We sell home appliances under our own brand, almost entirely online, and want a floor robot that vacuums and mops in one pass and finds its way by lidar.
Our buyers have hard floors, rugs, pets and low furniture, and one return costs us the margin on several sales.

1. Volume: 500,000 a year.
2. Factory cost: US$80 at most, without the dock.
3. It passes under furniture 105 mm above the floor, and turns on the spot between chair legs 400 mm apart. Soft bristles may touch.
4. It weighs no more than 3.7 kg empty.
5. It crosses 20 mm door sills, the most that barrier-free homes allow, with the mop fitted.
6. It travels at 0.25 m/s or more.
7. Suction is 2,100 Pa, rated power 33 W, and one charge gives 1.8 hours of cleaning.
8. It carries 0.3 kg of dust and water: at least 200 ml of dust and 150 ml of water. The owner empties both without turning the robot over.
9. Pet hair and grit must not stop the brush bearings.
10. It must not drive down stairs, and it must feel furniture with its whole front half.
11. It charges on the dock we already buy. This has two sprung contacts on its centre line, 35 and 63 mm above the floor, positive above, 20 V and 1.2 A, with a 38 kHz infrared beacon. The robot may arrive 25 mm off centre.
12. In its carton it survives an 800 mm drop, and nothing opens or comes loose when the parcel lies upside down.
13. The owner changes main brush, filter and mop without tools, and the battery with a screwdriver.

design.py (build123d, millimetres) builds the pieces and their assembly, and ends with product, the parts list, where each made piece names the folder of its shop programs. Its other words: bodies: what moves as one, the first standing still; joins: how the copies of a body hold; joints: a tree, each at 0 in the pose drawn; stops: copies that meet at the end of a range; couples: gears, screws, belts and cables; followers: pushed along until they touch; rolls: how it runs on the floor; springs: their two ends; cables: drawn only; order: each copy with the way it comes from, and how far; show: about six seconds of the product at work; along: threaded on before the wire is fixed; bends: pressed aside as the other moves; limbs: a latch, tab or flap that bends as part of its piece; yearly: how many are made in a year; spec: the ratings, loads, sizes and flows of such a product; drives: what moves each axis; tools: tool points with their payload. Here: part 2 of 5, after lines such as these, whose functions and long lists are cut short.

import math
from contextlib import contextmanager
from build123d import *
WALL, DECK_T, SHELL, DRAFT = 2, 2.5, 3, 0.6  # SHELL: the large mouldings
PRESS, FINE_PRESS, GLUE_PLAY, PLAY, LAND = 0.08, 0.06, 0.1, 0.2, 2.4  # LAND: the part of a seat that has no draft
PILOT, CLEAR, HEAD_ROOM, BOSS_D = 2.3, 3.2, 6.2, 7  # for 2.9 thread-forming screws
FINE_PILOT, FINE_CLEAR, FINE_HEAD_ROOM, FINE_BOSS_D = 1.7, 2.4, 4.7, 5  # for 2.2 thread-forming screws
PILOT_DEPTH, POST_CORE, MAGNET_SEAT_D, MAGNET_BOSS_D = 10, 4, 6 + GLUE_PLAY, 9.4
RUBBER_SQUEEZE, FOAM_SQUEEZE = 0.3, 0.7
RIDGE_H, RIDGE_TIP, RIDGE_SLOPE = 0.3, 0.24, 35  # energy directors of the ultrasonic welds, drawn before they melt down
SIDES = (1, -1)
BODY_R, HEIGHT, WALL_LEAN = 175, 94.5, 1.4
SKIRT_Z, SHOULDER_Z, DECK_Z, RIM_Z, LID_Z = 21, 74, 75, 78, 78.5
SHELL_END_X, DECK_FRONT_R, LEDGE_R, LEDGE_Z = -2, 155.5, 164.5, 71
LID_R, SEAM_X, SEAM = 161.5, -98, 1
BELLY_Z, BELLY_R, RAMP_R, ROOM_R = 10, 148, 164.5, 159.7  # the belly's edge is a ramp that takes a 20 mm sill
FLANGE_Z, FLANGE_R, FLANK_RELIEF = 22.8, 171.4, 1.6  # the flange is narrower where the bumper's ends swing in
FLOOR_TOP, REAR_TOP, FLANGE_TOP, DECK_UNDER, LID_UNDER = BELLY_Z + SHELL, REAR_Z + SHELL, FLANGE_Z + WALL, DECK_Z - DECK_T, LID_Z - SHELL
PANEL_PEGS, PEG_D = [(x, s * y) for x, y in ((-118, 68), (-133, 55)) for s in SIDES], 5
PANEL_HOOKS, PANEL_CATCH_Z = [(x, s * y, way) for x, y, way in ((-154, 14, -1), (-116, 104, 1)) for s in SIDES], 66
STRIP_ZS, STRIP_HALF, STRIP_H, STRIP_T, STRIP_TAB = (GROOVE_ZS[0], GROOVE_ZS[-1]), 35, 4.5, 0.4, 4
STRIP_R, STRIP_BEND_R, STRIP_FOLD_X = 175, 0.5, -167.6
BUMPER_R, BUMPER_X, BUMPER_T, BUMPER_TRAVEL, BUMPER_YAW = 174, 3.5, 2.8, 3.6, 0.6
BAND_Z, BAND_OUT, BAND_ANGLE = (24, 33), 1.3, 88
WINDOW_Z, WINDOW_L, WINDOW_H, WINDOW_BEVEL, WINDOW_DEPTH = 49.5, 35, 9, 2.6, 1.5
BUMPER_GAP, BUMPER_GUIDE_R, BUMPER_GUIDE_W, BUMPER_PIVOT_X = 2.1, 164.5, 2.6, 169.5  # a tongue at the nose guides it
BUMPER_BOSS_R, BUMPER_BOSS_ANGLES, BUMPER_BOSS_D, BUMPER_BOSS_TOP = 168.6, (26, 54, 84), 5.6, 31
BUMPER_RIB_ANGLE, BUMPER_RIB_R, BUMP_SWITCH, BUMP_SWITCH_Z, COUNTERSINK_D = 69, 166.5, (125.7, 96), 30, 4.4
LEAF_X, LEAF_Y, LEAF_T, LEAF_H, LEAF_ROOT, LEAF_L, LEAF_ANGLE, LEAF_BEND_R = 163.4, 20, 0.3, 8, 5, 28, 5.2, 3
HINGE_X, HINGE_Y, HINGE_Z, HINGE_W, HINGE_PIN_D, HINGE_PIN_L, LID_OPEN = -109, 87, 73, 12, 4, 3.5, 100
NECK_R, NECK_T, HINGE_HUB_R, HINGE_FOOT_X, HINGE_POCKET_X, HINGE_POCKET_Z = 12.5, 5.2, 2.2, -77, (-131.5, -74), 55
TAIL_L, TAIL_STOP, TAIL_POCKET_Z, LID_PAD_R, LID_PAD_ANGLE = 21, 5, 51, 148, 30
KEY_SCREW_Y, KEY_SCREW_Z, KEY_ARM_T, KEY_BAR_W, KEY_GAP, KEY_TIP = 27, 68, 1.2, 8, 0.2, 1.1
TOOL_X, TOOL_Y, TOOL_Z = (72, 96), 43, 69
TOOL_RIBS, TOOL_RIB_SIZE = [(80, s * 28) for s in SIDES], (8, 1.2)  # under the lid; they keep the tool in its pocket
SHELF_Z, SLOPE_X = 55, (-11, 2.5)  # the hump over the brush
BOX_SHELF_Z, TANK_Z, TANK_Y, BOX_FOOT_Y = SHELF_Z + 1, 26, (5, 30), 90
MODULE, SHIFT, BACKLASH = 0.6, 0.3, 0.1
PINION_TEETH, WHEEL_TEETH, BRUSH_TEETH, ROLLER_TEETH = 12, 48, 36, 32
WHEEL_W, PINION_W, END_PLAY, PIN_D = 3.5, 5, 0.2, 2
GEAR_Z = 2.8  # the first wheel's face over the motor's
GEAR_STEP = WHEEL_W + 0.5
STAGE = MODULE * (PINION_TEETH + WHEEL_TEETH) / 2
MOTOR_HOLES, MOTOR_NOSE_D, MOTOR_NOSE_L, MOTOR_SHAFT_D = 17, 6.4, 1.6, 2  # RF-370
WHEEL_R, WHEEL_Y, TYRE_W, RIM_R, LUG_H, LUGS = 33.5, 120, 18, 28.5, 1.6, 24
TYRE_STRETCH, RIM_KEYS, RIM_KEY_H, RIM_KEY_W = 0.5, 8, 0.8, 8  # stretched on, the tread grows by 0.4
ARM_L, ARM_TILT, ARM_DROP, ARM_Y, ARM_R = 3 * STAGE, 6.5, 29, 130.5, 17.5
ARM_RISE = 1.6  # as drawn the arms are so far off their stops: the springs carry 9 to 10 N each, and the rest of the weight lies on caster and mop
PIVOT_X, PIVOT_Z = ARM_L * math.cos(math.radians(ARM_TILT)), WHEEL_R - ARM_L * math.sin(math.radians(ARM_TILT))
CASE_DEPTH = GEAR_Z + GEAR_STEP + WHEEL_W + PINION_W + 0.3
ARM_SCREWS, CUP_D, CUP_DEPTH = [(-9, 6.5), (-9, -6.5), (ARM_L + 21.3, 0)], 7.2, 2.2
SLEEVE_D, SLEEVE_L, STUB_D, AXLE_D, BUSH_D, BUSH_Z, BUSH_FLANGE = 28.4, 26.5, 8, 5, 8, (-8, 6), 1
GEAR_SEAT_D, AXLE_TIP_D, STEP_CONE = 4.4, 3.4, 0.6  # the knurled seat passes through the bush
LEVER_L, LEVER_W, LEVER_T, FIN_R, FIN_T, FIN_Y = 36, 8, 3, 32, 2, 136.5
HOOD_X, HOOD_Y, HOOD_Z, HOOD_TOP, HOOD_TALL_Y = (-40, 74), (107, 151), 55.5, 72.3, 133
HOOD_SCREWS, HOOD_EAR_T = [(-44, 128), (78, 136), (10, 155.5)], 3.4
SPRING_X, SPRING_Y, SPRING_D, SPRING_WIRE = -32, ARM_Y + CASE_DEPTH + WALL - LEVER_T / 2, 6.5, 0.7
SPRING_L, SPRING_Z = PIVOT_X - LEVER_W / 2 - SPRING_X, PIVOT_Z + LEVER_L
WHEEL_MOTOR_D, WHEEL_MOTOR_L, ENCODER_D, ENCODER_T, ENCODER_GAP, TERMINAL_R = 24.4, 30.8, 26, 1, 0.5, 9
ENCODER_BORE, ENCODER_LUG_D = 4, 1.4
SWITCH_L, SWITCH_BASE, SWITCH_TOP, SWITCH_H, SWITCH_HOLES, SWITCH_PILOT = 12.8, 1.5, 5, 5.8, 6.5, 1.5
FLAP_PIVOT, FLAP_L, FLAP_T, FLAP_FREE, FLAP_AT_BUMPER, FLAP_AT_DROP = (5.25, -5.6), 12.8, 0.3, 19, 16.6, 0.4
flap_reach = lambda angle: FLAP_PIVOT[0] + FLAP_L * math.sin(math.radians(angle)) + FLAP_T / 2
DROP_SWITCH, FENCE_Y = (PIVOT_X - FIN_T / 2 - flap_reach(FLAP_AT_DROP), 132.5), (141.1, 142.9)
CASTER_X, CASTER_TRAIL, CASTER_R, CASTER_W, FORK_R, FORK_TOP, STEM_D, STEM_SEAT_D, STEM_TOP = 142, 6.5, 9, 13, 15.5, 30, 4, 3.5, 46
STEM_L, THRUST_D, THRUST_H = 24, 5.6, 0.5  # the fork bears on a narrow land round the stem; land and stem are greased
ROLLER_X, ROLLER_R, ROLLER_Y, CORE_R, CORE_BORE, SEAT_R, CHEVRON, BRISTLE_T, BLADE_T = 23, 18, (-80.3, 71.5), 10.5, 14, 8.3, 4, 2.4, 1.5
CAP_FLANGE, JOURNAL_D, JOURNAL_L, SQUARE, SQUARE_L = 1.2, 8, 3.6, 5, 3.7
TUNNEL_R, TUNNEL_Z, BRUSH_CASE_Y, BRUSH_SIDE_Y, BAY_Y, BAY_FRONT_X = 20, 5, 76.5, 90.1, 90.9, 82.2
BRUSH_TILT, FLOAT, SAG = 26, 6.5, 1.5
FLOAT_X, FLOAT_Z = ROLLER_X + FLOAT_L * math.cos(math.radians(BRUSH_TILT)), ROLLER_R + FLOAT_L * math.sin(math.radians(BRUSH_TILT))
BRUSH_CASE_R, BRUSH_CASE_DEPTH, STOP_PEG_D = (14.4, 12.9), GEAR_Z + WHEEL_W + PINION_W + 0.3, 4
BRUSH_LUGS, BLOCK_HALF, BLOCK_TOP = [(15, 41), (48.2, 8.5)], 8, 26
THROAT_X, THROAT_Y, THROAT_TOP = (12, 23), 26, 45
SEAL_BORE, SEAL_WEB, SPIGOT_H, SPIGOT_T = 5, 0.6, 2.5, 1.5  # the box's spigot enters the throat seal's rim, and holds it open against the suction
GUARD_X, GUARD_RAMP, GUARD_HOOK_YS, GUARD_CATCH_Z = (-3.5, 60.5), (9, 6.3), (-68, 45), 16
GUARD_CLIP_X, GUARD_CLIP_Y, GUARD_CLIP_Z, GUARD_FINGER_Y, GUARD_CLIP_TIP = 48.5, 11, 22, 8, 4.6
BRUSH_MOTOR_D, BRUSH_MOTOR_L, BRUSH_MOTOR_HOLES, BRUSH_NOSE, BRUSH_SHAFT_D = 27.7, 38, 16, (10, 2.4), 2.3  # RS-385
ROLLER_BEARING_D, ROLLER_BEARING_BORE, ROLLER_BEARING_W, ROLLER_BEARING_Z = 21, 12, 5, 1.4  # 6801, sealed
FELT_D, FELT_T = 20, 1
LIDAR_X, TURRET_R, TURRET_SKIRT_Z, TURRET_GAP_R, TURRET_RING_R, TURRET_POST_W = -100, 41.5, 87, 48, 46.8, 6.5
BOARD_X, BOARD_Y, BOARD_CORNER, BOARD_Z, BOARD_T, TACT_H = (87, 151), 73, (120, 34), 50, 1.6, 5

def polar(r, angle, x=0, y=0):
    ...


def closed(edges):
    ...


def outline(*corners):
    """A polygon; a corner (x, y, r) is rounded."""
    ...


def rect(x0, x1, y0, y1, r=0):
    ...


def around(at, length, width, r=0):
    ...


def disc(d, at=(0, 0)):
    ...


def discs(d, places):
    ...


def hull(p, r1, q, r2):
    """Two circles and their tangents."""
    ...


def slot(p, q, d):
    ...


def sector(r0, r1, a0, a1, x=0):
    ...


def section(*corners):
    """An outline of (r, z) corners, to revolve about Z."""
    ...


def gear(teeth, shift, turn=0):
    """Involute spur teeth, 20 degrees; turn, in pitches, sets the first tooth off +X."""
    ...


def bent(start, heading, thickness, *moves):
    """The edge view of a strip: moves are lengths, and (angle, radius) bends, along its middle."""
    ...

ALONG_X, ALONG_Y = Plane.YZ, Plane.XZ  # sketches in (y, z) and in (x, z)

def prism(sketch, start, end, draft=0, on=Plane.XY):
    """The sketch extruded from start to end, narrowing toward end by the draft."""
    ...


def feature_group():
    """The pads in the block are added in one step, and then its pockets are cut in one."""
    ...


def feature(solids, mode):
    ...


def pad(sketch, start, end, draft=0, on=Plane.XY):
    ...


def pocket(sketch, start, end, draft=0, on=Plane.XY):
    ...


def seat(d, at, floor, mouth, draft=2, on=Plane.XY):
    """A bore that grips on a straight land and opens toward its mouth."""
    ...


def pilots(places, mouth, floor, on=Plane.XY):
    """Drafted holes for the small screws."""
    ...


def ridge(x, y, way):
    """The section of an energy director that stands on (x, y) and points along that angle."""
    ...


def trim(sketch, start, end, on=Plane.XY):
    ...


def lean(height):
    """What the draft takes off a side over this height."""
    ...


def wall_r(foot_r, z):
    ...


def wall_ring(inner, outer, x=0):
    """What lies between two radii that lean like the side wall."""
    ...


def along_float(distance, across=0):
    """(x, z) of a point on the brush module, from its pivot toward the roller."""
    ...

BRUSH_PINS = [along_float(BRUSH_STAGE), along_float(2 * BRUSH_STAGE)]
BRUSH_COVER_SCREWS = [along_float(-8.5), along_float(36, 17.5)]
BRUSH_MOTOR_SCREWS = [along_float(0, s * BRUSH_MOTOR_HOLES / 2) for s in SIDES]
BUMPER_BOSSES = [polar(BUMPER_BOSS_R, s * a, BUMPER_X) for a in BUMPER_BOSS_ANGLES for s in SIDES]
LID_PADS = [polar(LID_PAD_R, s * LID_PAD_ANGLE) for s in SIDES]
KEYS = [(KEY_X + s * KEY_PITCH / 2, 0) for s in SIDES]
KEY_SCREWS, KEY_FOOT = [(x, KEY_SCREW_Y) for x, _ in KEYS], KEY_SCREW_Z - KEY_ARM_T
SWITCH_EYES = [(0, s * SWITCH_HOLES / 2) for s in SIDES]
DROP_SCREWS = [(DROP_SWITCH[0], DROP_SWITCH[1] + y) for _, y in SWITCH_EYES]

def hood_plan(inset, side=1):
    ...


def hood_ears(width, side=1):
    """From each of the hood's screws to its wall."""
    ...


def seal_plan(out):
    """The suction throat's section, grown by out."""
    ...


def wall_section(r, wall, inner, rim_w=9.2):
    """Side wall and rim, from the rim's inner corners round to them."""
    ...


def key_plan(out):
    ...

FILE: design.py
def strip_shift(z):
    """How far forward of the foot of the wall a strip's seat lies."""
    return BODY_R - wall_r(BODY_R, z) - 0.6


STRIP_MID_R, STRIP_KNEE_R = STRIP_R + STRIP_T / 2, STRIP_BEND_R + STRIP_T / 2
STRIP_ARC = math.degrees(math.asin((STRIP_HALF - STRIP_T / 2 - STRIP_KNEE_R - 0.5) / (STRIP_MID_R - STRIP_KNEE_R)))
STRIP_LAND = 0.5
STRIP_LEG = STRIP_FOLD_X - STRIP_KNEE_R + (STRIP_MID_R - STRIP_KNEE_R) * math.cos(math.radians(STRIP_ARC)) - STRIP_LAND * math.sin(math.radians(STRIP_ARC))


def make_charging_strip(folded=True):
    tab = [STRIP_LEG, (-90, STRIP_KNEE_R), STRIP_TAB - 1] if folded else [STRIP_LEG + math.pi / 2 * STRIP_KNEE_R + STRIP_TAB - 1]
    with BuildPart() as part:
        extrude(bent((-STRIP_MID_R, 0), 90, STRIP_T, (-STRIP_ARC, STRIP_MID_R), STRIP_LAND, (STRIP_ARC - 90, STRIP_KNEE_R), *tab), STRIP_H / 2, both=True)
        mirror(about=Plane.XZ)
    return part.part


def lid_section():
    return section((0, LID_UNDER), (LID_R - 1.8, LID_UNDER), (LID_R - 1.6, DECK_Z), (LID_R, DECK_Z), (LID_R - 0.1, LID_Z, 0.5), (0, LID_Z))


def make_lid():
    with BuildPart() as part:
        revolve(Rot(0, 0, 180) * lid_section(), Axis.Z)
        pad(discs(MAGNET_BOSS_D, LID_PADS), LID_UNDER, DECK_Z)
        pocket(discs(MAGNET_SEAT_D, LID_PADS), DECK_Z, DECK_Z + 2)
        edge = SEAM_X + SEAM / 2
        trim(outline((edge, LID_Z), (edge, LID_UNDER + 1), (edge + 1, LID_UNDER), (edge + 4, LID_UNDER), (edge + 7, DECK_Z), (BODY_R, DECK_Z), (BODY_R, LID_Z)), -BODY_R, BODY_R, ALONG_Y)
        pocket([disc(2 * TURRET_GAP_R, (LIDAR_X, 0)), key_plan(0.8)], DECK_Z, LID_Z)
        pocket([hinge_foot(s, 0.1) for s in SIDES], LID_UNDER, LID_UNDER + 0.4)
        pad([around(at, *TOOL_RIB_SIZE) for at in TOOL_RIBS], LID_UNDER, TOOL_Z + 3 + 2 * PLAY, DRAFT)
    return part.part


def hinge_foot(side, out=0):
    return rect(HINGE_X + NECK_R - 2, HINGE_FOOT_X + out, side * HINGE_Y - HINGE_W / 2 - out, side * HINGE_Y + HINGE_W / 2 + out)


def make_hinge_arm():
    """A goose neck about its pin, with weld ridges on its foot; its tail meets the step in the deck's pocket when the lid is open."""
    shut = lambda x, z: polar(math.hypot(x, z), math.degrees(math.atan2(z, x)) - LID_OPEN)
    top, inner, outer, over, under = LID_UNDER - HINGE_Z + 0.4 - RIDGE_H, NECK_R, NECK_R + NECK_T, HINGE_HUB_R, HINGE_HUB_R - NECK_T
    crook, knee = shut(math.sqrt(inner**2 - over**2), over), shut(math.sqrt(outer**2 - under**2), under)
    heel, toe, middle = polar(outer, -12), HINGE_FOOT_X - HINGE_X, (over + under) / 2
    spoke = [crook, shut(0, over), shut(-over, 0), shut(TAIL_STOP - 3, -TAIL_L), shut(TAIL_STOP, -TAIL_L), shut(TAIL_STOP, under - 2), shut(TAIL_STOP + 2, under), knee]
    foot = [heel, (toe, top - 1.6), (toe, top), (inner, top), (inner, 0)]
    edges = [Edge.make_three_point_arc(b, shut(*polar(over, 135)), c) if b == spoke[1] else Edge.make_line(b, c) for b, c in zip(spoke, spoke[1:])]
    edges += [Edge.make_three_point_arc(knee, polar(outer, -45), heel), *(Edge.make_line(b, c) for b, c in zip(foot, foot[1:])), Edge.make_three_point_arc((inner, 0), polar(inner, -45), crook)]
    with BuildPart() as part:
        pad(closed(edges), 0, HINGE_W / 2, DRAFT)
        pad(disc(HINGE_PIN_D), 0, HINGE_W / 2 + HINGE_PIN_L)
        pad([ridge(inner + 2 + 5 * k, top, 90) for k in range(4)], 0, HINGE_W / 2 - 1, DRAFT)
        # cored from both sides to an I section
        cores = [sector(inner + 1.8, outer - 1.8, -LID_OPEN, 0), slot(shut(4.5, middle), shut(inner - 0.5, middle), 1.6), hull(shut(1.9, -4.5), 1.4, shut(2.8, -11), 0.8)]
        pocket(cores, HINGE_W / 2, 1.5, 1)
        mirror(about=Plane.XY)
    return part.part


def make_rear_panel():
    with BuildPart() as part:
        revolve(lid_section(), Axis.Z)
        trim(rect(-BODY_R, SEAM_X - SEAM / 2, -BODY_R, BODY_R), DECK_Z, LID_Z)
        pocket(disc(2 * TURRET_GAP_R, (LIDAR_X, 0)), DECK_Z, LID_Z)
        # pads over the hinge pins, pegs and snap hooks into the deck
        pad([around((HINGE_X, s * HINGE_Y + t * (HINGE_W + HINGE_PIN_L + 1) / 2), 6, 2) for s in SIDES for t in SIDES], LID_UNDER, HINGE_Z + HINGE_PIN_D / 2 + RIDGE_H)
        pad(discs(PEG_D + 1.4, PANEL_PEGS), LID_UNDER, DECK_Z)
        pad(discs(PEG_D, PANEL_PEGS), DECK_Z, DECK_Z - 2.4)
        pad(discs(PEG_D, PANEL_PEGS), DECK_Z - 2.4, DECK_Z - 4.5, 5)
        pocket(discs(PEG_D - 2.2, PANEL_PEGS), DECK_Z - 4.5, LID_UNDER, DRAFT)
        # the barbs' backs slope, so that the panel can be prised off over the case screws
        catch = PANEL_CATCH_Z
        hook = [(1, LID_UNDER), (3.4, LID_UNDER), (3.4, DECK_Z), (2.4, DECK_Z), (2.4, catch + 0.1), (3.3, catch - 0.7), (3.3, catch - 1.1), (2.2, catch - 3.2), (1.3, catch - 3.2)]
        for x, y, way in PANEL_HOOKS:
            pad(outline(*((x + way * u, z) for u, z in hook)), y - 2.7, y + 2.7, on=ALONG_Y)
    return part.part


def make_key():
    """One cap with a spring arm at each end: the end that is pressed sinks on to its switch."""
    tip = BOARD_Z + BOARD_T + TACT_H + KEY_GAP
    with BuildPart() as part:
        pad(key_plan(0), KEY_FOOT, LID_Z + 0.2, DRAFT)
        fillet(part.edges().group_by(Axis.Z)[-1], 0.6)
        pad([*(rect(x - 1.5, x + 1.5, 0, y) for x, y in KEY_SCREWS), slot(*KEY_SCREWS, KEY_BAR_W)], KEY_FOOT, KEY_SCREW_Z)
        pocket(key_plan(-1.5), KEY_FOOT, LID_Z - 1.4, DRAFT)
        with Locations(*KEYS):
            add(Solid.revolve(section((0, tip), (0.7, tip), (1.5, tip + 3), (1.7, LID_Z - 1), (0, LID_Z - 1)), 360, Axis.Z))
        pocket(discs(FINE_CLEAR, KEY_SCREWS), KEY_FOOT, KEY_SCREW_Z)
    return part.part


def make_cleaning_tool():
    (x0, x1), y = (TOOL_X[0] + 1, TOOL_X[1] - 1), TOOL_Y - 1
    with BuildPart() as part:
        extrude(outline((x0, -y, 1), (x1, -y, 1), (x1, -y + 16, 2), (x1 - 5, -y + 22, 3), (x1 - 5, y - 22), (x1 - 8, y - 11, 1), (x1 - 4, y - 12, 0.5), (x1, y - 20, 0.5), (x1, y, 7), (x0, y, 7)), 3)
        pocket([around((x0 + 2.6 + 2.8 * k, -y + 4), 1.4, 12) for k in range(7)], 0, 3)
        pocket(slot((x0 + 8, -16), (x0 + 8, 20), 8), 3, 2, 20)
    return part.part


# Bumper

def bumper_bosses(out):
    """The screw bosses, of which the hindmost are square, and the guide tongue at the nose."""
    half, (x, y) = BUMPER_BOSS_D / 2 + out, polar(BUMPER_BOSS_R, BUMPER_BOSS_ANGLES[-1])
    bosses = [slot(polar(BUMPER_BOSS_R, s * a), polar(BUMPER_BOSS_R + 2, s * a), 2 * half) for a in BUMPER_BOSS_ANGLES[:-1] for s in SIDES]
    bosses += [rect(x - half, x + half, s * (y - half), s * (y + 4.4), 0.6) for s in SIDES]
    return bosses + [rect(BUMPER_GUIDE_R - out, BUMPER_R - 1, -BUMPER_GUIDE_W / 2 - out, BUMPER_GUIDE_W / 2 + out, 0.6)]


def make_bumper():
    (z0, z1), r = BAND_Z, wall_r(BUMPER_R, BAND_Z[0])
    face = BUMP_SWITCH[0] + flap_reach(FLAP_AT_BUMPER) - BUMPER_X - lean(RIM_Z - BUMP_SWITCH_Z - SWITCH_H + 1)
    # ribs slide on the chassis' flange; the two that lie across press the switches
    ribs = [Rot(0, 0, s * BUMPER_RIB_ANGLE) * rect(BUMPER_RIB_R, BUMPER_R - 1.2, -1.2, 1.2) for s in SIDES]
    ribs += [rect(face, face + 2.4, s * (BUMP_SWITCH[1] + 4.5), s * (BUMP_SWITCH[1] + 20)) for s in SIDES]
    with BuildPart() as part:
        revolve(Rot(0, 0, -90) * wall_section(BUMPER_R, BUMPER_T, [(LID_R + BUMPER_GAP, RIM_Z - WALL)], 8.1), Axis.Z, 180)
        revolve(Rot(0, 0, -BAND_ANGLE) * section((r - 1, z0), (r + BAND_OUT, z0), (r + BAND_OUT - 0.1, z1 - 1, 1), (r - 1, z1 + 0.5)), Axis.Z, 2 * BAND_ANGLE)
        revolve(section((r - 0.1, SKIRT_Z), (r + 1, SKIRT_Z), (r + 1, z0), (r, z0)), Axis.Z, mode=Mode.SUBTRACT)
        # the wall is thinner where it passes the chassis' flange
        revolve(section((r - 4, SKIRT_Z), (BUMPER_R - WALL, SKIRT_Z), (wall_r(BUMPER_R - WALL, z1 + 1), z1 + 1), (r - 4, z1 + 7)), Axis.Z, mode=Mode.SUBTRACT)
        room = Solid.revolve(section((0, FLANGE_TOP), (BUMPER_R - 1.3, FLANGE_TOP), (BUMPER_R - WALL_LEAN - 1.3, SHOULDER_Z - 0.5), (BUMPER_R - 6, RIM_Z - 1), (0, RIM_Z - 1)), 360, Axis.Z)
        add([rib & room for rib in prism(ribs, RIM_Z, FLANGE_TOP + 0.05, DRAFT)])
        bosses = [(x - BUMPER_X, y) for x, y in BUMPER_BOSSES]
        pad(bumper_bosses(lean(BUMPER_BOSS_TOP - FLANGE_TOP)), BUMPER_BOSS_TOP, FLANGE_Z - PLAY, DRAFT)
        pocket(discs(FINE_PILOT, bosses), FLANGE_Z - PLAY, BUMPER_BOSS_TOP - 1.5)
        pocket(window_plan(0), BUMPER_R - 8, BUMPER_R + 1, on=ALONG_X)
        add(window_bevel(), mode=Mode.SUBTRACT)
    return part.part


def window_bevel():
    face = wall_r(BUMPER_R, WINDOW_Z)
    return prism(window_plan(WINDOW_BEVEL * 1.2), face + 0.2 * WINDOW_DEPTH, face - 1.2 * WINDOW_DEPTH, math.degrees(math.atan2(WINDOW_BEVEL, WINDOW_DEPTH)), ALONG_X)


def window_plan(out):
    return slot((-(WINDOW_L - WINDOW_H) / 2, WINDOW_Z), ((WINDOW_L - WINDOW_H) / 2, WINDOW_Z), WINDOW_H + 2 * out)


def make_bumper_window():
    with BuildPart() as part:
        add(prism(window_plan(PRESS / 2), BUMPER_R - 8, BUMPER_R + 1, on=ALONG_X)[0] & wall_ring(BUMPER_R - BUMPER_T - 0.3, BUMPER_R - WINDOW_DEPTH))
        add(prism(window_plan(2), BUMPER_R - 8, BUMPER_R + 1, on=ALONG_X)[0] & wall_ring(BUMPER_R - BUMPER_T - 1.2, BUMPER_R - BUMPER_T))
    return part.part


def make_bumper_strip():
    """Its inner edge is bevelled to clear the belly's ramp."""
    inner, outer, top = RAMP_R + 0.5, BUMPER_R - WALL - PLAY, FLANGE_Z - PLAY
    with BuildPart() as part:
        revolve(Rot(0, 0, -87) * section((inner, SKIRT_Z), (outer, SKIRT_Z), (outer, top), (inner + 1.4, top), (inner, SKIRT_Z + 0.6)), Axis.Z, 174)
        with Locations(*(Plane((x - BUMPER_X, y, SKIRT_Z), z_dir=(0, 0, -1)) for x, y in BUMPER_BOSSES)):
            CounterSinkHole(FINE_CLEAR / 2, COUNTERSINK_D / 2, counter_sink_angle=90)
    return part.part


LEAF_SHOE = (26, 4)  # the end that slides on the bumper: angle, length


def make_bumper_spring():
    knee = LEAF_BEND_R + LEAF_T / 2
    with BuildPart() as part:
        extrude(bent((LEAF_T / 2, -LEAF_ROOT), 90, LEAF_T, 2 * LEAF_ROOT, (-LEAF_ANGLE, knee), LEAF_L, (LEAF_SHOE[0], knee), LEAF_SHOE[1]), LEAF_H / 2, both=True)
        pocket(disc(FINE_CLEAR), -1, 1, on=ALONG_X)
    return part.part


def make_microswitch():
    lugs = slot(FLAP_PIVOT, (SWITCH_TOP - 1, FLAP_PIVOT[1]), 1.5)
    with BuildPart() as part:
        extrude(rect(-SWITCH_BASE, SWITCH_TOP, -SWITCH_L / 2, SWITCH_L / 2, 0.3), SWITCH_H)
        pad(lugs, 0, 0.9)
        pad(lugs, SWITCH_H, SWITCH_H - 0.9)
        pocket([*discs(2.1, SWITCH_EYES), disc(0.76, FLAP_PIVOT)], 0, SWITCH_H)
    return part.part


def make_switch_lever():
    """About its pivot, along +Y."""
    with BuildPart() as part:
        pad(rect(-FLAP_T / 2, FLAP_T / 2, 0, FLAP_L), 1, SWITCH_H - 1)
        pad(disc(0.7), 0, SWITCH_H)
    return part.part


# Gears and motors

def web(teeth, hub_d, z0, z1, depth):
    """The ring that is cored out of a wheel's face."""
    pocket(disc(MODULE * teeth - 6) - disc(hub_d), z0, z0 + math.copysign(depth, z1 - z0))


def make_compound_gear(teeth=WHEEL_TEETH):
    with BuildPart() as part:
        extrude(gear(teeth, -SHIFT, 0.5), WHEEL_W)
        with feature_group():
            pad(gear(PINION_TEETH, SHIFT), WHEEL_W, WHEEL_W + PINION_W)
            web(teeth, 7, 0, WHEEL_W, 1.4)
            pocket(disc(PIN_D + 0.1), 0, WHEEL_W + PINION_W)
    return part.part


def make_brush_gear():
    return make_compound_gear(BRUSH_TEETH)


OUT_W = PINION_W - 0.5


def make_axle_gear(teeth=WHEEL_TEETH, bore=GEAR_SEAT_D - PRESS, hub_d=10):
    with BuildPart() as part:
        extrude(gear(teeth, -SHIFT, 0.5), OUT_W)
        with feature_group():
            web(teeth, hub_d, OUT_W, 0, 2.3)
            pocket(disc(bore), 0, OUT_W)
    return part.part


def make_idler_gear():
    return make_axle_gear(BRUSH_TEETH, PIN_D + 0.1, 6.5)


BRUSH_OUT_Z = GEAR_Z + WHEEL_W + 0.5


def square(size):
    return Rot(0, 0, 45) * around((0, 0), size, size, 0.4)


def make_roller_gear():
    """Its hub is pressed into the ball bearing, and takes the roller's square end in a blind socket."""
    shoulder, floor = ROLLER_BEARING_Z + ROLLER_BEARING_W - BRUSH_OUT_Z, SQUARE_L + 1.5 - BRUSH_OUT_Z
    r = (ROLLER_BEARING_BORE + PRESS) / 2
    with BuildPart() as part:
        extrude(gear(ROLLER_TEETH, SHIFT), OUT_W)
        revolve(section((0, -BRUSH_OUT_Z), (r - 0.4, -BRUSH_OUT_Z), (r, 1 - BRUSH_OUT_Z), (r, shoulder), (r + 1, shoulder), (r + 1, 0), (0, 0)), Axis.Z)
        with feature_group():
            pocket(disc(MODULE * ROLLER_TEETH - 6), OUT_W, 2, 1)
            pocket(disc(7), 2, floor + 1.6, 1)
            pocket(Rot(0, 0, BRUSH_TILT) * square(SQUARE + 0.3), -BRUSH_OUT_Z, floor)
    return part.part


def make_pinion(shaft=MOTOR_SHAFT_D):
    with BuildPart() as part:
        extrude(gear(PINION_TEETH, SHIFT), WHEEL_W + 0.5)
        pocket(disc(shaft - 0.03), 0, WHEEL_W + 0.5)
    return part.part


def make_motor(d, length, holes=MOTOR_HOLES, thread=2.5, nose=(MOTOR_NOSE_D, MOTOR_NOSE_L), shaft=MOTOR_SHAFT_D):
    """A can motor's case; its face is at z = 0 and its shaft points to +z."""
    bore = shaft / 2 + 0.03
    with BuildPart() as part:
        revolve(section((bore, -length), (d / 2, -length, 0.6), (d / 2, 0, 0.8), (nose[0] / 2, 0), (nose[0] / 2, nose[1]), (bore, nose[1])), Axis.Z)
        pocket(discs(thread, [(0, s * holes / 2) for s in SIDES]), 0, -4)
        pad(discs(1.2, [(0, s * TERMINAL_R) for s in SIDES]), -length, -length - 2.5)
    return part.part


def make_shaft(d, start, end):
    with BuildPart() as part:
        pad(disc(d), start, end)
        chamfer(part.edges().filter_by(GeomType.CIRCLE), 0.2)
    return part.part


def make_ring(outer, inner, height):
    with BuildPart() as part:
        extrude(disc(outer) - disc(inner), height)
    return part.part


def make_bush():
    with BuildPart() as part:
        pad(disc(BUSH_D), *BUSH_Z)
        pad(disc(BUSH_D + 3), BUSH_Z[0], BUSH_Z[0] - BUSH_FLANGE)
        pocket(disc(AXLE_D + 0.05), BUSH_Z[0] - BUSH_FLANGE, BUSH_Z[1])
    return part.part


def make_tapping_screw(d, length):
    head, high = 1.9 * d, 0.83 * d
    with BuildPart() as part:
        revolve(section((0, -length), (0.1 * d, -length), (d / 2, 0.8 * d - length), (d / 2, 0), (head / 2, 0), (head / 2, 0.55 * high), (0.33 * head, high), (0, high)), Axis.Z)
        pocket([around((0, 0), d, 0.22 * d), around((0, 0), 0.22 * d, d)], high, 0.45 * high)
    return part.part


def make_countersunk_screw(d, length):
    with BuildPart() as part:
        revolve(section((0, -length), (0.1 * d, -length), (d / 2, 1.2 * d - length), (d / 2, -d / 2), (d, 0), (0, 0)), Axis.Z)
        pocket([around((0, 0), d, 0.22 * d), around((0, 0), 0.22 * d, d)], 0, -0.35 * d)
    return part.part


def make_pan_screw(d, length):
    high = 0.8 * d
    with BuildPart() as part:
        revolve(section((0, -length), (0.38 * d, -length), (d / 2, 0.12 * d - length), (d / 2, 0), (d, 0), (d, 0.45 * high), (0.6 * d, high), (0, high)), Axis.Z)
        pocket([around((0, 0), d, 0.22 * d), around((0, 0), 0.22 * d, d)], high, 0.45 * high)
    return part.part


def make_block(size):
    with BuildPart() as part:
        extrude(around((0, 0), size[0], size[1]), size[2])
    return part.part


# Wheel modules. The arm's pieces lie with the pivot at the origin, the axle on +x and the outside toward +z.

ARM_PINS = [(STAGE, 0), (2 * STAGE, 0)]
AXLE = (ARM_L, 0)
AXLE_GEAR_Z = GEAR_Z + 2 * GEAR_STEP
WHEEL_Z = WHEEL_Y - TYRE_W / 2 - ARM_Y
AXLE_HEAD, PIN_Z, BUSH_MIDDLE, HUB_MIDDLE = 1.5, 0.8, 0.5, 6
ENCODER_Z = -WHEEL_MOTOR_L - ENCODER_GAP - ENCODER_T


def arm_plan(inset=0):
    return slot((0, 0), AXLE, 2 * (ARM_R - inset))


def arm_ear():
    return slot((ARM_L + ARM_R - 1, 0), ARM_SCREWS[2], CUP_D)


def make_gear_case():
    shoulder = HOOD_Y[0] + WALL + 0.3 - ARM_Y
    with BuildPart() as part:
        with feature_group():
            pad([arm_plan(), arm_ear()], CASE_DEPTH, 0, DRAFT)
            pocket(arm_plan(1.8), CASE_DEPTH, WALL, DRAFT)
        with feature_group():
            pad(disc(SLEEVE_D + 1.8), 0, shoulder, DRAFT)
            pad(disc(SLEEVE_D), shoulder, -SLEEVE_L, DRAFT)
            pad(disc(BUSH_D + 3.8, AXLE), 0, BUSH_Z[0], DRAFT)
            pad([Pos(*AXLE) * Rot(0, 0, 30 + 60 * k) * rect(BUSH_D / 2 + 1, ARM_R - 0.6, -0.8, 0.8) for k in range(6)], 0, BUSH_Z[0] + 1.5, DRAFT)
            pad(disc(BUSH_D + 3.8, AXLE), 0, BUSH_Z[1], 1)
            pad(Pos(*AXLE) * sector(BUSH_D / 2 + 0.1, BUSH_D / 2 + 1.7, -100, 100), 0, AXLE_GEAR_Z - END_PLAY, 1)
            pad(disc(5, ARM_PINS[0]), 0, GEAR_Z - END_PLAY)
            pad(disc(5, ARM_PINS[1]), 0, GEAR_Z + GEAR_STEP - END_PLAY, DRAFT)
            pad(discs(FINE_BOSS_D + 0.3, ARM_SCREWS[:2]), 0, CASE_DEPTH - CUP_DEPTH, DRAFT)
            pocket(disc(WHEEL_MOTOR_D + 1), -SLEEVE_L, 0, DRAFT)
            for mouth in BUSH_Z:
                seat(BUSH_D - PRESS, AXLE, BUSH_MIDDLE, mouth, DRAFT)
            pocket(disc(BUSH_D + 0.7, AXLE), BUSH_Z[0], BUSH_Z[0] + 0.4, 45)
            pocket([disc(MOTOR_NOSE_D + 0.1), *discs(2.8, [(0, s * MOTOR_HOLES / 2) for s in SIDES])], 0, WALL)
            pocket(discs(PIN_D + 0.15, ARM_PINS), GEAR_Z + GEAR_STEP, PIN_Z, DRAFT)
            pilots(ARM_SCREWS, CASE_DEPTH, WALL)
            pocket(around((ARM_SCREWS[2][0] + 1.2, 0), CUP_D + 2.6, CUP_D + 2), CASE_DEPTH, CASE_DEPTH - CUP_DEPTH)
    return part.part


def make_arm_cover_left():
    """It carries the outer pivot and the lever that the spring pulls, and steadies the axle's tip under an overload.
    Its fin stands upright when the wheel has dropped, and works the drop switch in the last 3 mm."""
    face, upright, leaning = CASE_DEPTH + WALL, Rot(0, 0, -ARM_TILT), Rot(0, 0, ARM_DROP - ARM_TILT)
    web = upright * outline((0, 0), (0, FIN_R), polar(FIN_T / 2, 180 + ARM_DROP, *polar(FIN_R, 90 + ARM_DROP)), polar(FIN_T / 2, 180 + ARM_DROP))
    lever = outline((-LEVER_W / 2, 0), (LEVER_W / 2, 0), (LEVER_W / 2, LEVER_L + 4, 1), (-LEVER_W / 2, LEVER_L + 4, 1))
    with BuildPart() as part:
        with feature_group():
            pad([arm_plan(), arm_ear(), upright * lever, web], CASE_DEPTH, face)
            pad(leaning * rect(-FIN_T / 2, FIN_T / 2, ARM_R + 0.5, FIN_R - 0.4), CASE_DEPTH, FIN_Y - ARM_Y, DRAFT)
            pad((upright * lever) - arm_plan(-0.3), face - LEVER_T, CASE_DEPTH)
            pad(discs(CUP_D, ARM_SCREWS), CASE_DEPTH, CASE_DEPTH - CUP_DEPTH, 2)
            pad(disc(5, ARM_PINS[0]), CASE_DEPTH, GEAR_Z + WHEEL_W + PINION_W + END_PLAY, DRAFT)
            pad(disc(STUB_D + 4), face, HOOD_Y[1] - WALL - ARM_Y - 0.3)
            pad(disc(STUB_D), face, HOOD_Y[1] - ARM_Y + 0.5, DRAFT)
            pocket(disc(STUB_D - 3.6), HOOD_Y[1] - ARM_Y + 0.5, face, DRAFT)
            pocket(discs(PIN_D + 0.03, ARM_PINS), 0, face - PIN_Z + 0.1)
            pocket(discs(FINE_HEAD_ROOM, ARM_SCREWS), face, face - CUP_DEPTH)
            pocket(discs(FINE_CLEAR, ARM_SCREWS) + [upright * disc(2.4, (0.8, LEVER_L)), disc(AXLE_TIP_D + PLAY, AXLE)], 0, face)
    return part.part


def make_arm_cover_right():
    with BuildPart() as part:
        add(make_arm_cover_left())
        mirror(about=Plane.XZ, mode=Mode.REPLACE)
    return part.part


def hood_body(inset):
    x0, top = HOOD_X[0], HOOD_TOP - 0.85 * inset
    with BuildPart() as part:
        pad(rect(x0 + inset, -x0 - inset, HOOD_Y[0] + inset, HOOD_TALL_Y - inset, 4 - inset), PIVOT_Z, top, DRAFT)
        knee = HOOD_Z + 0.5 - 1.4 * inset
        trim(outline((x0, 0), (-x0, 0), (-x0, knee - 2), (18 - inset / 2, top), (inset / 2 - 18, top), (x0, knee - 2)), 0, BODY_R, ALONG_Y)
        pad(hood_plan(inset), PIVOT_Z, HOOD_Z - inset, DRAFT)
    return part.part

def make_wheel_hood_left():
    # the lever meets the end of its slot when the wheel has dropped
    slot_end = PIVOT_X - (HOOD_Z - PIVOT_Z) * math.tan(math.radians(ARM_DROP)) - LEVER_W / 2 / math.cos(math.radians(ARM_DROP))
    pad_z = PIVOT_Z + PIVOT_X * math.tan(math.radians(ARM_TILT + ARM_RISE)) + ARM_R / math.cos(math.radians(ARM_TILT + ARM_RISE))
    with BuildPart() as part:
        add(hood_body(0))
        with feature_group():
            pad(hood_ears(10.6), PIVOT_Z, PIVOT_Z + HOOD_EAR_T, DRAFT)
            gussets = [rect(x, x - math.copysign(5, x), y + s * 3.4, y + s * 4.9) for x, y in HOOD_SCREWS[:2] for s in SIDES]
            gussets += [rect(x + s * 3.4, x + s * 4.9, y - 5.5, y) for x, y in HOOD_SCREWS[2:] for s in SIDES]
            pad(gussets, PIVOT_Z, PIVOT_Z + 11, DRAFT)
            pad(rect(SPRING_X, PIVOT_X - 6, *FENCE_Y), HOOD_Z - 1, LEDGE_Z, DRAFT)  # it keeps the leads off spring and lever
            pad(rect(SPRING_X - 7, SPRING_X, SPRING_Y - 1.5, SPRING_Y + 1.5), HOOD_Z - 1, SPRING_Z + 4, DRAFT)
        add(hood_body(WALL), mode=Mode.SUBTRACT)
        with feature_group():
            pad(rect(-3, 3, ARM_Y + 6, ARM_Y + CASE_DEPTH + WALL), HOOD_Z - 1, pad_z - 0.18)  # without the mop, the arm carries the robot on this pad
            pad(slot(*DROP_SCREWS, FINE_BOSS_D), HOOD_Z - 1, HOOD_Z - 5)
            pocket(discs(SWITCH_PILOT, DROP_SCREWS), HOOD_Z - 5, HOOD_Z)
            pocket(disc(SLEEVE_D + PLAY, (PIVOT_X, PIVOT_Z)), HOOD_Y[0] - 1, HOOD_Y[0] + 3, on=ALONG_Y)
            pocket(disc(STUB_D + PLAY, (PIVOT_X, PIVOT_Z)), HOOD_Y[1] - 3, HOOD_Y[1] + 1, on=ALONG_Y)
            slots = [rect(x, HOOD_X[1] - WALL - 0.5, y, HOOD_Y[1] - WALL - 0.3) for x, y in ((slot_end, SPRING_Y - LEVER_T / 2 - 0.6), (PIVOT_X - FIN_T / 2 - 0.4, FIN_Y - 0.6))]
            pocket(slots, HOOD_Z - WALL, HOOD_Z)
            pocket(slot((SPRING_X - 3.5, SPRING_Z), (SPRING_X - 3.5, HOOD_TOP), 1.6), SPRING_Y - 2, SPRING_Y + 2, on=ALONG_Y)
            pocket(discs(CLEAR, HOOD_SCREWS), PIVOT_Z, PIVOT_Z + HOOD_EAR_T)
    return part.part


def make_wheel_hood_right():
    with BuildPart() as part:
        add(make_wheel_hood_left())
        mirror(about=Plane.XZ, mode=Mode.REPLACE)
    return part.part


def rim_keys(r, out=0):
    """(plan, face) of the blocks on the rim, on either half in turn; they drive the tyre and keep it from walking off."""
    return [(Rot(0, 0, 360 / RIM_KEYS * k) * rect(r - 1, r + RIM_KEY_H + out, -RIM_KEY_W / 2 - out, RIM_KEY_W / 2 + out), k % 2 * TYRE_W) for k in range(RIM_KEYS)]


def make_wheel():
    hub_top, edge, bore = BUSH_Z[0] - BUSH_FLANGE - END_PLAY - WHEEL_Z, RIM_R - lean(TYRE_W / 2), (AXLE_D - PRESS) / 2
    with BuildPart() as part:
        revolve(section((bore + 0.3, AXLE_HEAD), (4.2, AXLE_HEAD), (4.2, 0), (edge, 0, 0.5), (RIM_R, TYRE_W / 2), (edge, TYRE_W), (RIM_R - 1.8, TYRE_W), (RIM_R - WALL - 0.1, WALL), (5.4, WALL + 1), (5.2, hub_top),
                        (bore + 0.05, hub_top), (bore, HUB_MIDDLE + LAND), (bore, HUB_MIDDLE - LAND), (bore + 0.05, AXLE_HEAD + 0.5)), Axis.Z)
        with feature_group():
            pad([Rot(0, 0, 60 * k) * rect(4.8, RIM_R - 1.4, -0.7, 0.7) for k in range(6)], 1, hub_top - 1, DRAFT)
            for plan, face in rim_keys(RIM_R):
                pad(plan, TYRE_W / 2, abs(face - 1), DRAFT)
    return part.part


def make_tyre():
    """Two rows of lugs, half a pitch apart; it is stretched on to the rim."""
    bore, pitch = RIM_R - TYRE_STRETCH, 360 / LUGS
    with BuildPart() as part:
        revolve(section((bore + 0.1, 0), (WHEEL_R - 0.8, 0), (WHEEL_R, 1), (WHEEL_R, TYRE_W - 1), (WHEEL_R - 0.8, TYRE_W), (bore + 0.1, TYRE_W), (bore, TYRE_W / 2)), Axis.Z)
        with feature_group():
            for plan, face in rim_keys(bore, lean(TYRE_W / 2)):
                pocket(plan, face, TYRE_W / 2, DRAFT)
            for start, end, turn in ((0, TYRE_W / 2 - 1, 0), (TYRE_W, TYRE_W / 2 + 1, pitch / 2)):
                pocket([Rot(0, 0, turn + k * pitch) * rect(WHEEL_R - LUG_H, WHEEL_R + 1, -1.6, 1.6) for k in range(LUGS)], start, end, 1)
    return part.part


# (diameter, end) of each step of the shank, from the head
AXLE_STEPS = [(d, z - WHEEL_Z - AXLE_HEAD) for d, z in ((AXLE_D, AXLE_GEAR_Z), (GEAR_SEAT_D, CASE_DEPTH), (AXLE_TIP_D, CASE_DEPTH + WALL))]
STEM_STEPS = [(STEM_D, STEM_TOP + END_PLAY - FORK_TOP), (STEM_SEAT_D, STEM_L)]


def shank(steps):
    """(r, z) along a stepped shank: each step ends in a cone down to the next, the last in a small chamfer."""
    nexts = [d for d, _ in steps[1:]] + [steps[-1][0] - 0.5]
    return [p for (d, z), following in zip(steps, nexts) for p in ((d / 2, z - STEP_CONE), (following / 2, z))]


def make_headed_pin(steps=AXLE_STEPS):
    """The head's underside is at z = 0, the shank on +z."""
    r = steps[0][0] / 2
    with BuildPart() as part:
        revolve(section((0, -AXLE_HEAD), (r + 1.5, -AXLE_HEAD, 0.3), (r + 1.5, 0, 0.2), (r, 0), *shank(steps), (0, steps[-1][1])), Axis.Z)
    return part.part


def make_caster_stem():
    return make_headed_pin(STEM_STEPS)


def make_encoder_board():
    with BuildPart() as part:
        extrude(disc(ENCODER_D), ENCODER_T)
        pocket([disc(ENCODER_BORE), *discs(ENCODER_LUG_D, [(0, s * TERMINAL_R) for s in SIDES])], 0, ENCODER_T)
    return part.part


def make_spring():
    return make_ring(SPRING_D, SPRING_D - 2 * SPRING_WIRE, SPRING_L)


# Caster

FORK_Z, FORK_ROOF, CASTER_PIN_D, CASTER_PIN_L = 6, 21, 3, 26


def fork_nose():
    """What is cut off the front at 45 degrees, so that a sill's edge slides down to the roller."""
    foot = CASTER_R * (math.sqrt(2) - 1) - CASTER_TRAIL - 0.3
    return outline((foot, 0), (foot + 30, 0), (foot + 30, 30))


def make_caster_fork():
    cheek, shoulder = CASTER_W / 2 + 0.3, FORK_TOP - THRUST_H
    neck = [(4.5, FORK_ROOF + WALL), (4.4, shoulder), (THRUST_D / 2 + 0.1, shoulder), (THRUST_D / 2, FORK_TOP)]
    with BuildPart() as part:
        revolve(section((FORK_R, FORK_Z), (FORK_R - 0.2, FORK_ROOF + WALL, 2), *neck, (0, FORK_TOP), (0, FORK_ROOF), (FORK_R - WALL - 0.2, FORK_ROOF), (FORK_R - 1.8, FORK_Z)), Axis.Z)
        with feature_group():
            pad([rect(-12, 12, s * cheek, s * (cheek + WALL)) for s in SIDES], FORK_ROOF + 1, FORK_Z, DRAFT)
            pocket(rect(-FORK_R - 1, -8, -cheek - 0.1, cheek + 0.1), FORK_Z, 2 * CASTER_R - 1, DRAFT)
            pocket(fork_nose(), -FORK_R - 1, FORK_R + 1, on=ALONG_Y)
            pocket(disc(STEM_SEAT_D - PRESS), FORK_ROOF, FORK_TOP)
            pocket(disc(CASTER_PIN_D - PRESS, (-CASTER_TRAIL, CASTER_R)), -FORK_R, FORK_R, on=ALONG_Y)
    return part.part


def make_caster_roller():
    half = CASTER_W / 2
    with BuildPart() as part:
        revolve(section((CASTER_PIN_D / 2 + 0.08, 0), (CASTER_R, 0), (CASTER_R - 0.1, 2), (CASTER_R - 1.2, half, 0.5), (CASTER_R - 2.8, half), (CASTER_R - 3, 1), (3.7, 1), (3.5, half), (CASTER_PIN_D / 2 + 0.08, half)), Axis.Z)
        mirror(about=Plane.XY)
    return part.part


# Brush module

ROLLER, FLOAT_PIVOT = (ROLLER_X, ROLLER_R), (FLOAT_X, FLOAT_Z)
BRUSH_COVER_Y = BRUSH_CASE_Y + BRUSH_CASE_DEPTH


def tunnel(r, foot=TUNNEL_Z):
    """An arch over the roller, with drafted skirts."""
    return hull(ROLLER, r, (ROLLER_X, -100), r + 1.4) & rect(-50, 100, foot, 100)


def beside_brush(foot, head, y):
    """All from y to a drafted face across the module's right end, given at the floor and 60 above it."""
    return prism(outline((foot - BRUSH_SIDE_Y, 0), (y, 0), (y, 60), (head - BRUSH_SIDE_Y, 60)), -BODY_R, BODY_R, on=ALONG_X)[0]


def make_brush_housing():
    outer, end = TUNNEL_R + WALL, -BRUSH_SIDE_Y
    arm = hull((ROLLER_X + 8, ROLLER_R + 2), 14, FLOAT_PIVOT, STUB_D / 2 + 2.5) - rect(0, ROLLER_X + 15, 0, 100)
    with BuildPart() as part:
        add(prism(arm, end, end + WALL + 1, on=ALONG_Y)[0] & beside_brush(WALL + 0.5, WALL - 0.1, -BODY_R))
        pad(tunnel(outer), end, BRUSH_CASE_Y, on=ALONG_Y)
        with feature_group():
            pad(seal_plan(1.8), ROLLER_R + 10, THROAT_TOP, DRAFT)
            pad(disc(STUB_D, FLOAT_PIVOT), end + 1, -BAY_Y - WALL, on=ALONG_Y)
            for x, z in BRUSH_LUGS:
                pad(rect(min(x - 3, ROLLER_X + outer - 1), x + 3, BRUSH_CASE_Y - 8, BRUSH_CASE_Y + 1), TUNNEL_Z if z < ROLLER_R else z - 7, z + 3, DRAFT)
            # ledges for the guard's hooks behind, keepers for its clips in front
            pad([rect(ROLLER_X - outer + 1, ROLLER_X - outer - 0.9, y - 6, y + 6) for y in GUARD_HOOK_YS], TUNNEL_Z, GUARD_CATCH_Z, DRAFT)
            pad([around((ROLLER_X - outer - 0.9, y + s * 5.9), 3, 1.4) for s in SIDES for y in GUARD_HOOK_YS], TUNNEL_Z, GUARD_CATCH_Z, DRAFT)
            x0, x1, y0, y1 = GUARD_CLIP_X + 0.05, GUARD_CLIP_X + 2.1, GUARD_CLIP_Y + PLAY, GUARD_CLIP_Y + 2.1
            keeper = [(ROLLER_X + outer - 1.5, y0), (x0, y0), (x0, GUARD_FINGER_Y), (x1, GUARD_FINGER_Y), (x1, y1), (ROLLER_X + outer - 1.5, y1)]
            pad([outline(*((x, y + s * v) for x, v in keeper)) for s in SIDES for y in GUARD_HOOK_YS], TUNNEL_Z, GUARD_CLIP_Z, DRAFT)
            feature([prism(tunnel(TUNNEL_R), end, BODY_R, on=ALONG_Y)[0] & beside_brush(WALL - 0.1, WALL + 0.5, BODY_R)], Mode.SUBTRACT)
            pocket(rect(-BODY_R, BODY_R, BRUSH_CASE_Y, BODY_R), 0, HEIGHT)
            pocket(seal_plan(0.2), ROLLER_R, THROAT_TOP, DRAFT)
            pocket(block_plan(PLAY), end - 1, end + WALL + 1, on=ALONG_Y)
            pocket(discs(FINE_PILOT, BRUSH_LUGS), BRUSH_CASE_Y - 7, BRUSH_CASE_Y, on=ALONG_Y)
            pocket(disc(STUB_D - 4, FLOAT_PIVOT), end + 0.8, -BAY_Y - WALL, on=ALONG_Y)
    return part.part


def block_plan(out):
    half = BLOCK_HALF + out
    return outline((ROLLER_X - half - 0.4, TUNNEL_Z), (ROLLER_X + half + 0.4, TUNNEL_Z), (ROLLER_X + half, BLOCK_TOP + out, 3), (ROLLER_X - half, BLOCK_TOP + out, 3))


CAP_FACE_Y = ROLLER_Y[0] - CAP_FLANGE


def make_bearing_block():
    """It holds the roller's idle end, and is trapped by the guard."""
    face, wall = CAP_FACE_Y - FELT_T - PLAY, -BRUSH_SIDE_Y + WALL + 0.3
    with BuildPart() as part:
        with feature_group():
            pad(block_plan(0), -BRUSH_SIDE_Y + 0.3, wall, on=ALONG_Y)
            pad(block_plan(2), wall, wall + 1.5, on=ALONG_Y)
            pad(disc(JOURNAL_D + 5, ROLLER), wall, face, DRAFT, ALONG_Y)
            pocket(disc(JOURNAL_D + PLAY, ROLLER), -BRUSH_SIDE_Y, face, on=ALONG_Y)
    return part.part


def brush_case_plan(inset=0):
    return hull(FLOAT_PIVOT, BRUSH_CASE_R[0] - inset, ROLLER, BRUSH_CASE_R[1] - inset)


def brush_ear():
    return slot(along_float(36, 12.5), BRUSH_COVER_SCREWS[1], CUP_D)


def make_brush_gear_case():
    """Its floor closes the left end of the tunnel; the roller's felt washer runs on the ring before the ball bearing."""
    y, bearing, felt = BRUSH_CASE_Y, BRUSH_CASE_Y + ROLLER_BEARING_Z, ROLLER_Y[1] + CAP_FLANGE + FELT_T
    with BuildPart() as part:
        with feature_group():
            pad([tunnel(TUNNEL_R + WALL), slot(BRUSH_LUGS[0], (20, 33), 6.4), slot(BRUSH_LUGS[1], (42, 10), 6.4)], y, y + WALL, DRAFT, ALONG_Y)
            pad([brush_case_plan(), brush_ear()], y, BRUSH_COVER_Y, DRAFT, ALONG_Y)
            pocket(brush_case_plan(1.7), BRUSH_COVER_Y, y + WALL, DRAFT, ALONG_Y)
        with feature_group():
            pad(disc(5, BRUSH_PINS[0]), y, y + GEAR_Z - END_PLAY, on=ALONG_Y)
            pad(disc(5, BRUSH_PINS[1]), y, y + BRUSH_OUT_Z - END_PLAY, DRAFT, ALONG_Y)
            pad(disc(2 * BRUSH_CASE_R[1] - 1, ROLLER), y, bearing + ROLLER_BEARING_W, DRAFT, ALONG_Y)
            pad(disc(FELT_D, ROLLER), y, felt, DRAFT, ALONG_Y)
            pad(disc(FINE_BOSS_D + 0.3, BRUSH_COVER_SCREWS[0]), y, BRUSH_COVER_Y - CUP_DEPTH, DRAFT, ALONG_Y)
            seat(ROLLER_BEARING_D - PRESS, ROLLER, bearing, bearing + ROLLER_BEARING_W, on=ALONG_Y)
            pocket(discs(16, [polar(2.8, a, *ROLLER) for a in range(30, 390, 60)]), bearing + ROLLER_BEARING_W, bearing, 2, ALONG_Y)  # six lands between these lobes grip the bearing
            pocket(disc(ROLLER_BEARING_D + 0.7, ROLLER), bearing + ROLLER_BEARING_W, bearing + ROLLER_BEARING_W - 0.6, 35, ALONG_Y)
            pocket(disc(FELT_D - 3.4, ROLLER), bearing, felt, DRAFT, ALONG_Y)
            pocket([disc(BRUSH_NOSE[0] + 0.1, FLOAT_PIVOT), *discs(2.8, BRUSH_MOTOR_SCREWS), *discs(FINE_CLEAR, BRUSH_LUGS)], y, y + BRUSH_OUT_Z, on=ALONG_Y)
            pocket(discs(PIN_D + 0.15, BRUSH_PINS), y + BRUSH_OUT_Z, y + PIN_Z, DRAFT, ALONG_Y)
            pilots(BRUSH_COVER_SCREWS, BRUSH_COVER_Y, y + WALL, ALONG_Y)
            pocket(slot(BRUSH_COVER_SCREWS[1], along_float(36, 22), CUP_D + 0.4), BRUSH_COVER_Y - CUP_DEPTH, BRUSH_COVER_Y, on=ALONG_Y)
    return part.part


def make_brush_gear_cover():
    y, face = BRUSH_COVER_Y, BRUSH_SIDE_Y
    with BuildPart() as part:
        with feature_group():
            pad([brush_case_plan(), brush_ear()], y, face, on=ALONG_Y)
            pad(discs(CUP_D, BRUSH_COVER_SCREWS), y, y - CUP_DEPTH, on=ALONG_Y)
            pad([disc(STUB_D, FLOAT_PIVOT), disc(STOP_PEG_D, BRUSH_PINS[1])], face, BAY_Y + WALL, on=ALONG_Y)
            pocket(disc(STUB_D - 3.6, FLOAT_PIVOT), y, BAY_Y + WALL, on=ALONG_Y)
            pocket(discs(PIN_D + 0.03, BRUSH_PINS), y, face - 0.7, on=ALONG_Y)
            pocket(discs(FINE_HEAD_ROOM, BRUSH_COVER_SCREWS), face, face - CUP_DEPTH, on=ALONG_Y)
            pocket(discs(FINE_CLEAR, BRUSH_COVER_SCREWS), y - CUP_DEPTH, face, on=ALONG_Y)
    return part.part


ROLLER_HALF, ROLLER_MID = (ROLLER_Y[1] - ROLLER_Y[0]) / 2, sum(ROLLER_Y) / 2
STRIP_END, BLADE_SLOT, CAP_KEY_L = ROLLER_HALF - 1.5, BLADE_T - RUBBER_SQUEEZE, 5


def cap_keys(out):
    return Rot(0, 0, 45) * around((0, 0), CORE_BORE + 3 + 2 * out, 2.4 + 2 * out)


def chevron(width):
    return outline(*((x + s * width / 2, y) for s in SIDES for x, y in ((-CHEVRON, -s * STRIP_END), (CHEVRON, 0), (-CHEVRON, s * STRIP_END))))


def make_roller_core():
    """Along Y about its middle: V grooves for the bristles above and below, straight ones for the blades."""
    grooves = prism(chevron(BRISTLE_T + GLUE_PLAY), SEAT_R, CORE_R + 1)
    with BuildPart() as part:
        with feature_group():
            pad(disc(2 * CORE_R), -ROLLER_HALF, ROLLER_HALF, on=ALONG_Y)
            feature(grooves + [Rot(0, 180, 0) * g for g in grooves], Mode.SUBTRACT)
            pocket([rect(s * SEAT_R, s * (CORE_R + 1), -STRIP_END, STRIP_END) for s in SIDES], -BLADE_SLOT / 2, BLADE_SLOT / 2)
            for s in SIDES:
                pocket(disc(CORE_BORE), s * ROLLER_HALF, s * 1.2, 0.5, ALONG_Y)
                pocket(cap_keys(0.1), s * ROLLER_HALF, s * (ROLLER_HALF - CAP_KEY_L - 0.5), 0.5, ALONG_Y)
    return part.part


def make_bristle_strip():
    with BuildPart() as part:
        pad(chevron(BRISTLE_T), SEAT_R, ROLLER_R)
        trim(disc(2 * ROLLER_R), -ROLLER_HALF, ROLLER_HALF, ALONG_Y)
    return part.part


BLADE_SIZE = (2 * STRIP_END, ROLLER_R - 0.5 - SEAT_R)


def make_blade():
    return make_block((*BLADE_SIZE, BLADE_T))


def make_roller_cap():
    """Its keyed plug points to -z, its journal and square to +z; the square tapers, so that the roller tips out of its socket."""
    with BuildPart() as part:
        with feature_group():
            pad(disc(CORE_BORE + PRESS), 0, -8, 0.5)
            pad(cap_keys(0), 0, -CAP_KEY_L, 0.5)
            pad(disc(26), 0, CAP_FLANGE)
            pad(disc(JOURNAL_D), 0, CAP_FLANGE + JOURNAL_L)
            pad(square(SQUARE), CAP_FLANGE + JOURNAL_L, CAP_FLANGE + JOURNAL_L + SQUARE_L, 4)
            pocket(disc(CORE_BORE - 3.6), -8, -0.5, DRAFT)
            pocket(disc(2.4), -8, CAP_FLANGE + JOURNAL_L + SQUARE_L - 1.5)
    return part.part


def make_felt_washer():
    return make_ring(FELT_D, JOURNAL_D - 0.3, FELT_T)


GUARD_Z, LIP_X, LIP_SIZE = TUNNEL_Z - WALL, (3, 4.5), (150, 4)


def guard_side(rise):
    """The guard's underside seen from the side, so much higher: flat, then a ramp for sills."""
    (run, climb), knee = GUARD_RAMP, GUARD_X[1] - GUARD_RAMP[0] + rise / 7
    return [(GUARD_X[0], GUARD_Z + rise), (knee, GUARD_Z + rise), (knee + 2 * run, GUARD_Z + rise + 2 * climb)]


def barb_windows():
    """(plan, top) of the windows under the guard's barbs."""
    hook = ROLLER_X - TUNNEL_R - WALL - 1.1
    hooks = [(rect(hook - 0.25, hook + 1.4, y - 5.2, y + 5.2), GUARD_CATCH_Z + 0.5) for y in GUARD_HOOK_YS]
    return hooks + [(rect(GUARD_CLIP_X - 0.4, GUARD_CLIP_X + 2.5, y - GUARD_CLIP_Y - PLAY, y + GUARD_CLIP_Y + PLAY), GUARD_CLIP_Z + 0.5) for y in GUARD_HOOK_YS]


def make_brush_guard():
    """Two hooks behind and two clips in front, all with square faces. A finger in each notch presses a clip back, and the guard swings down."""
    hook, catch, x, z = ROLLER_X - TUNNEL_R - WALL - 1.1, GUARD_CATCH_Z + 0.05, GUARD_CLIP_X - 0.2, GUARD_CLIP_Z + 0.05
    hook_side = outline((hook - 0.25, TUNNEL_Z), (hook - 1.5, TUNNEL_Z), (hook - 1.3, catch + 3.5), (hook - 0.2, catch + 3.5), (hook + 1, catch + 0.8), (hook + 1, catch), (hook - 0.1, catch))
    clip_side = outline((x - 0.2, TUNNEL_Z), (x - 1.5, TUNNEL_Z), (x - 1.2, z + 4), (x - 0.1, z + 4), (x + 1.4, z + 0.8), (x + 1.4, z), (x, z))
    with BuildPart() as part:
        pad(outline((GUARD_X[0], -BRUSH_SIDE_Y, 2), (GUARD_X[1], -BRUSH_SIDE_Y, 4), (GUARD_X[1], BRUSH_SIDE_Y, 4), (GUARD_X[0], BRUSH_SIDE_Y, 2)), GUARD_Z, catch)
        trim(outline(*guard_side(0), *guard_side(WALL)[::-1]), -BODY_R, BODY_R, ALONG_Y)
        pocket([rect(GUARD_CLIP_X, GUARD_X[1] + 1, y - GUARD_FINGER_Y, y + GUARD_FINGER_Y) for y in GUARD_HOOK_YS], GUARD_Z, catch)
        with feature_group():
            pocket(rect(ROLLER_X - 14.5, ROLLER_X + 14.5, ROLLER_Y[0] - 2, ROLLER_Y[1] + 2, 2), GUARD_Z, TUNNEL_Z)
            pocket(around((sum(LIP_X) / 2, ROLLER_MID), LIP_X[1] - LIP_X[0] + GLUE_PLAY, LIP_SIZE[0] + PLAY), GUARD_Z, GUARD_Z + 1.2)
            pocket([plan for plan, _ in barb_windows()], GUARD_Z, TUNNEL_Z)
            pad(around((ROLLER_X + TUNNEL_R + WALL + 1.05, sum(GUARD_HOOK_YS) / 2), 1.5, 50), TUNNEL_Z, TUNNEL_Z + 2.5)  # it keeps the hooks on their ledges
            for y in GUARD_HOOK_YS:
                for side, half in ((hook_side, 5), (clip_side, GUARD_CLIP_Y)):
                    feature([prism(side, y - half, y + half, on=ALONG_Y)[0] & prism(around((ROLLER_X, y), 70, 2 * half), TUNNEL_Z, z + 5, DRAFT)[0]], Mode.ADD)
    return part.part


def make_guard_lip():
    return make_block((*LIP_SIZE, LIP_X[1] - LIP_X[0]))


# (distance from the throat, z) up the seal's two skins: band, dished web, wall, rim and lip
SEAL_FOOT, SEAL_DISH_Z, SEAL_TOP, SEAL_WALL = THROAT_TOP - 3, THROAT_TOP - 0.8, BOX_SHELF_Z + 0.4, 5.9
SEAL_OUTSIDE = [(2.4, SEAL_FOOT), (2.4, THROAT_TOP), (5.3, SEAL_DISH_Z), (SEAL_WALL, SEAL_DISH_Z + 0.6), (SEAL_WALL + 0.3, SHELF_Z), (7.8, SEAL_TOP - 0.6), (7.8, SEAL_TOP)]
SEAL_INSIDE = [(1.2, SEAL_FOOT), (1.2, THROAT_TOP + 0.9), (5.1, SEAL_DISH_Z + 0.6), (SEAL_WALL - SEAL_WEB, SEAL_DISH_Z + 0.9),
               (SEAL_WALL + 0.2 - SEAL_WEB, SHELF_Z - WALL - 1), (SEAL_BORE, SHELF_Z - WALL), (SEAL_BORE, SHELF_Z + 0.4), (7.2, SEAL_TOP)]


def throat_skin(*steps):
    return Solid.make_loft([(Pos(0, 0, z) * seal_plan(out)).outer_wire() for out, z in steps], ruled=True)


def make_throat_seal():
    """Its band is stretched over the floating throat, its web rolls, and its rim is pressed into the shelf; the box bends its lip down."""
    with BuildPart() as part:
        add(throat_skin(*SEAL_OUTSIDE))
        add(throat_skin(*SEAL_INSIDE), mode=Mode.SUBTRACT)
    return part.part
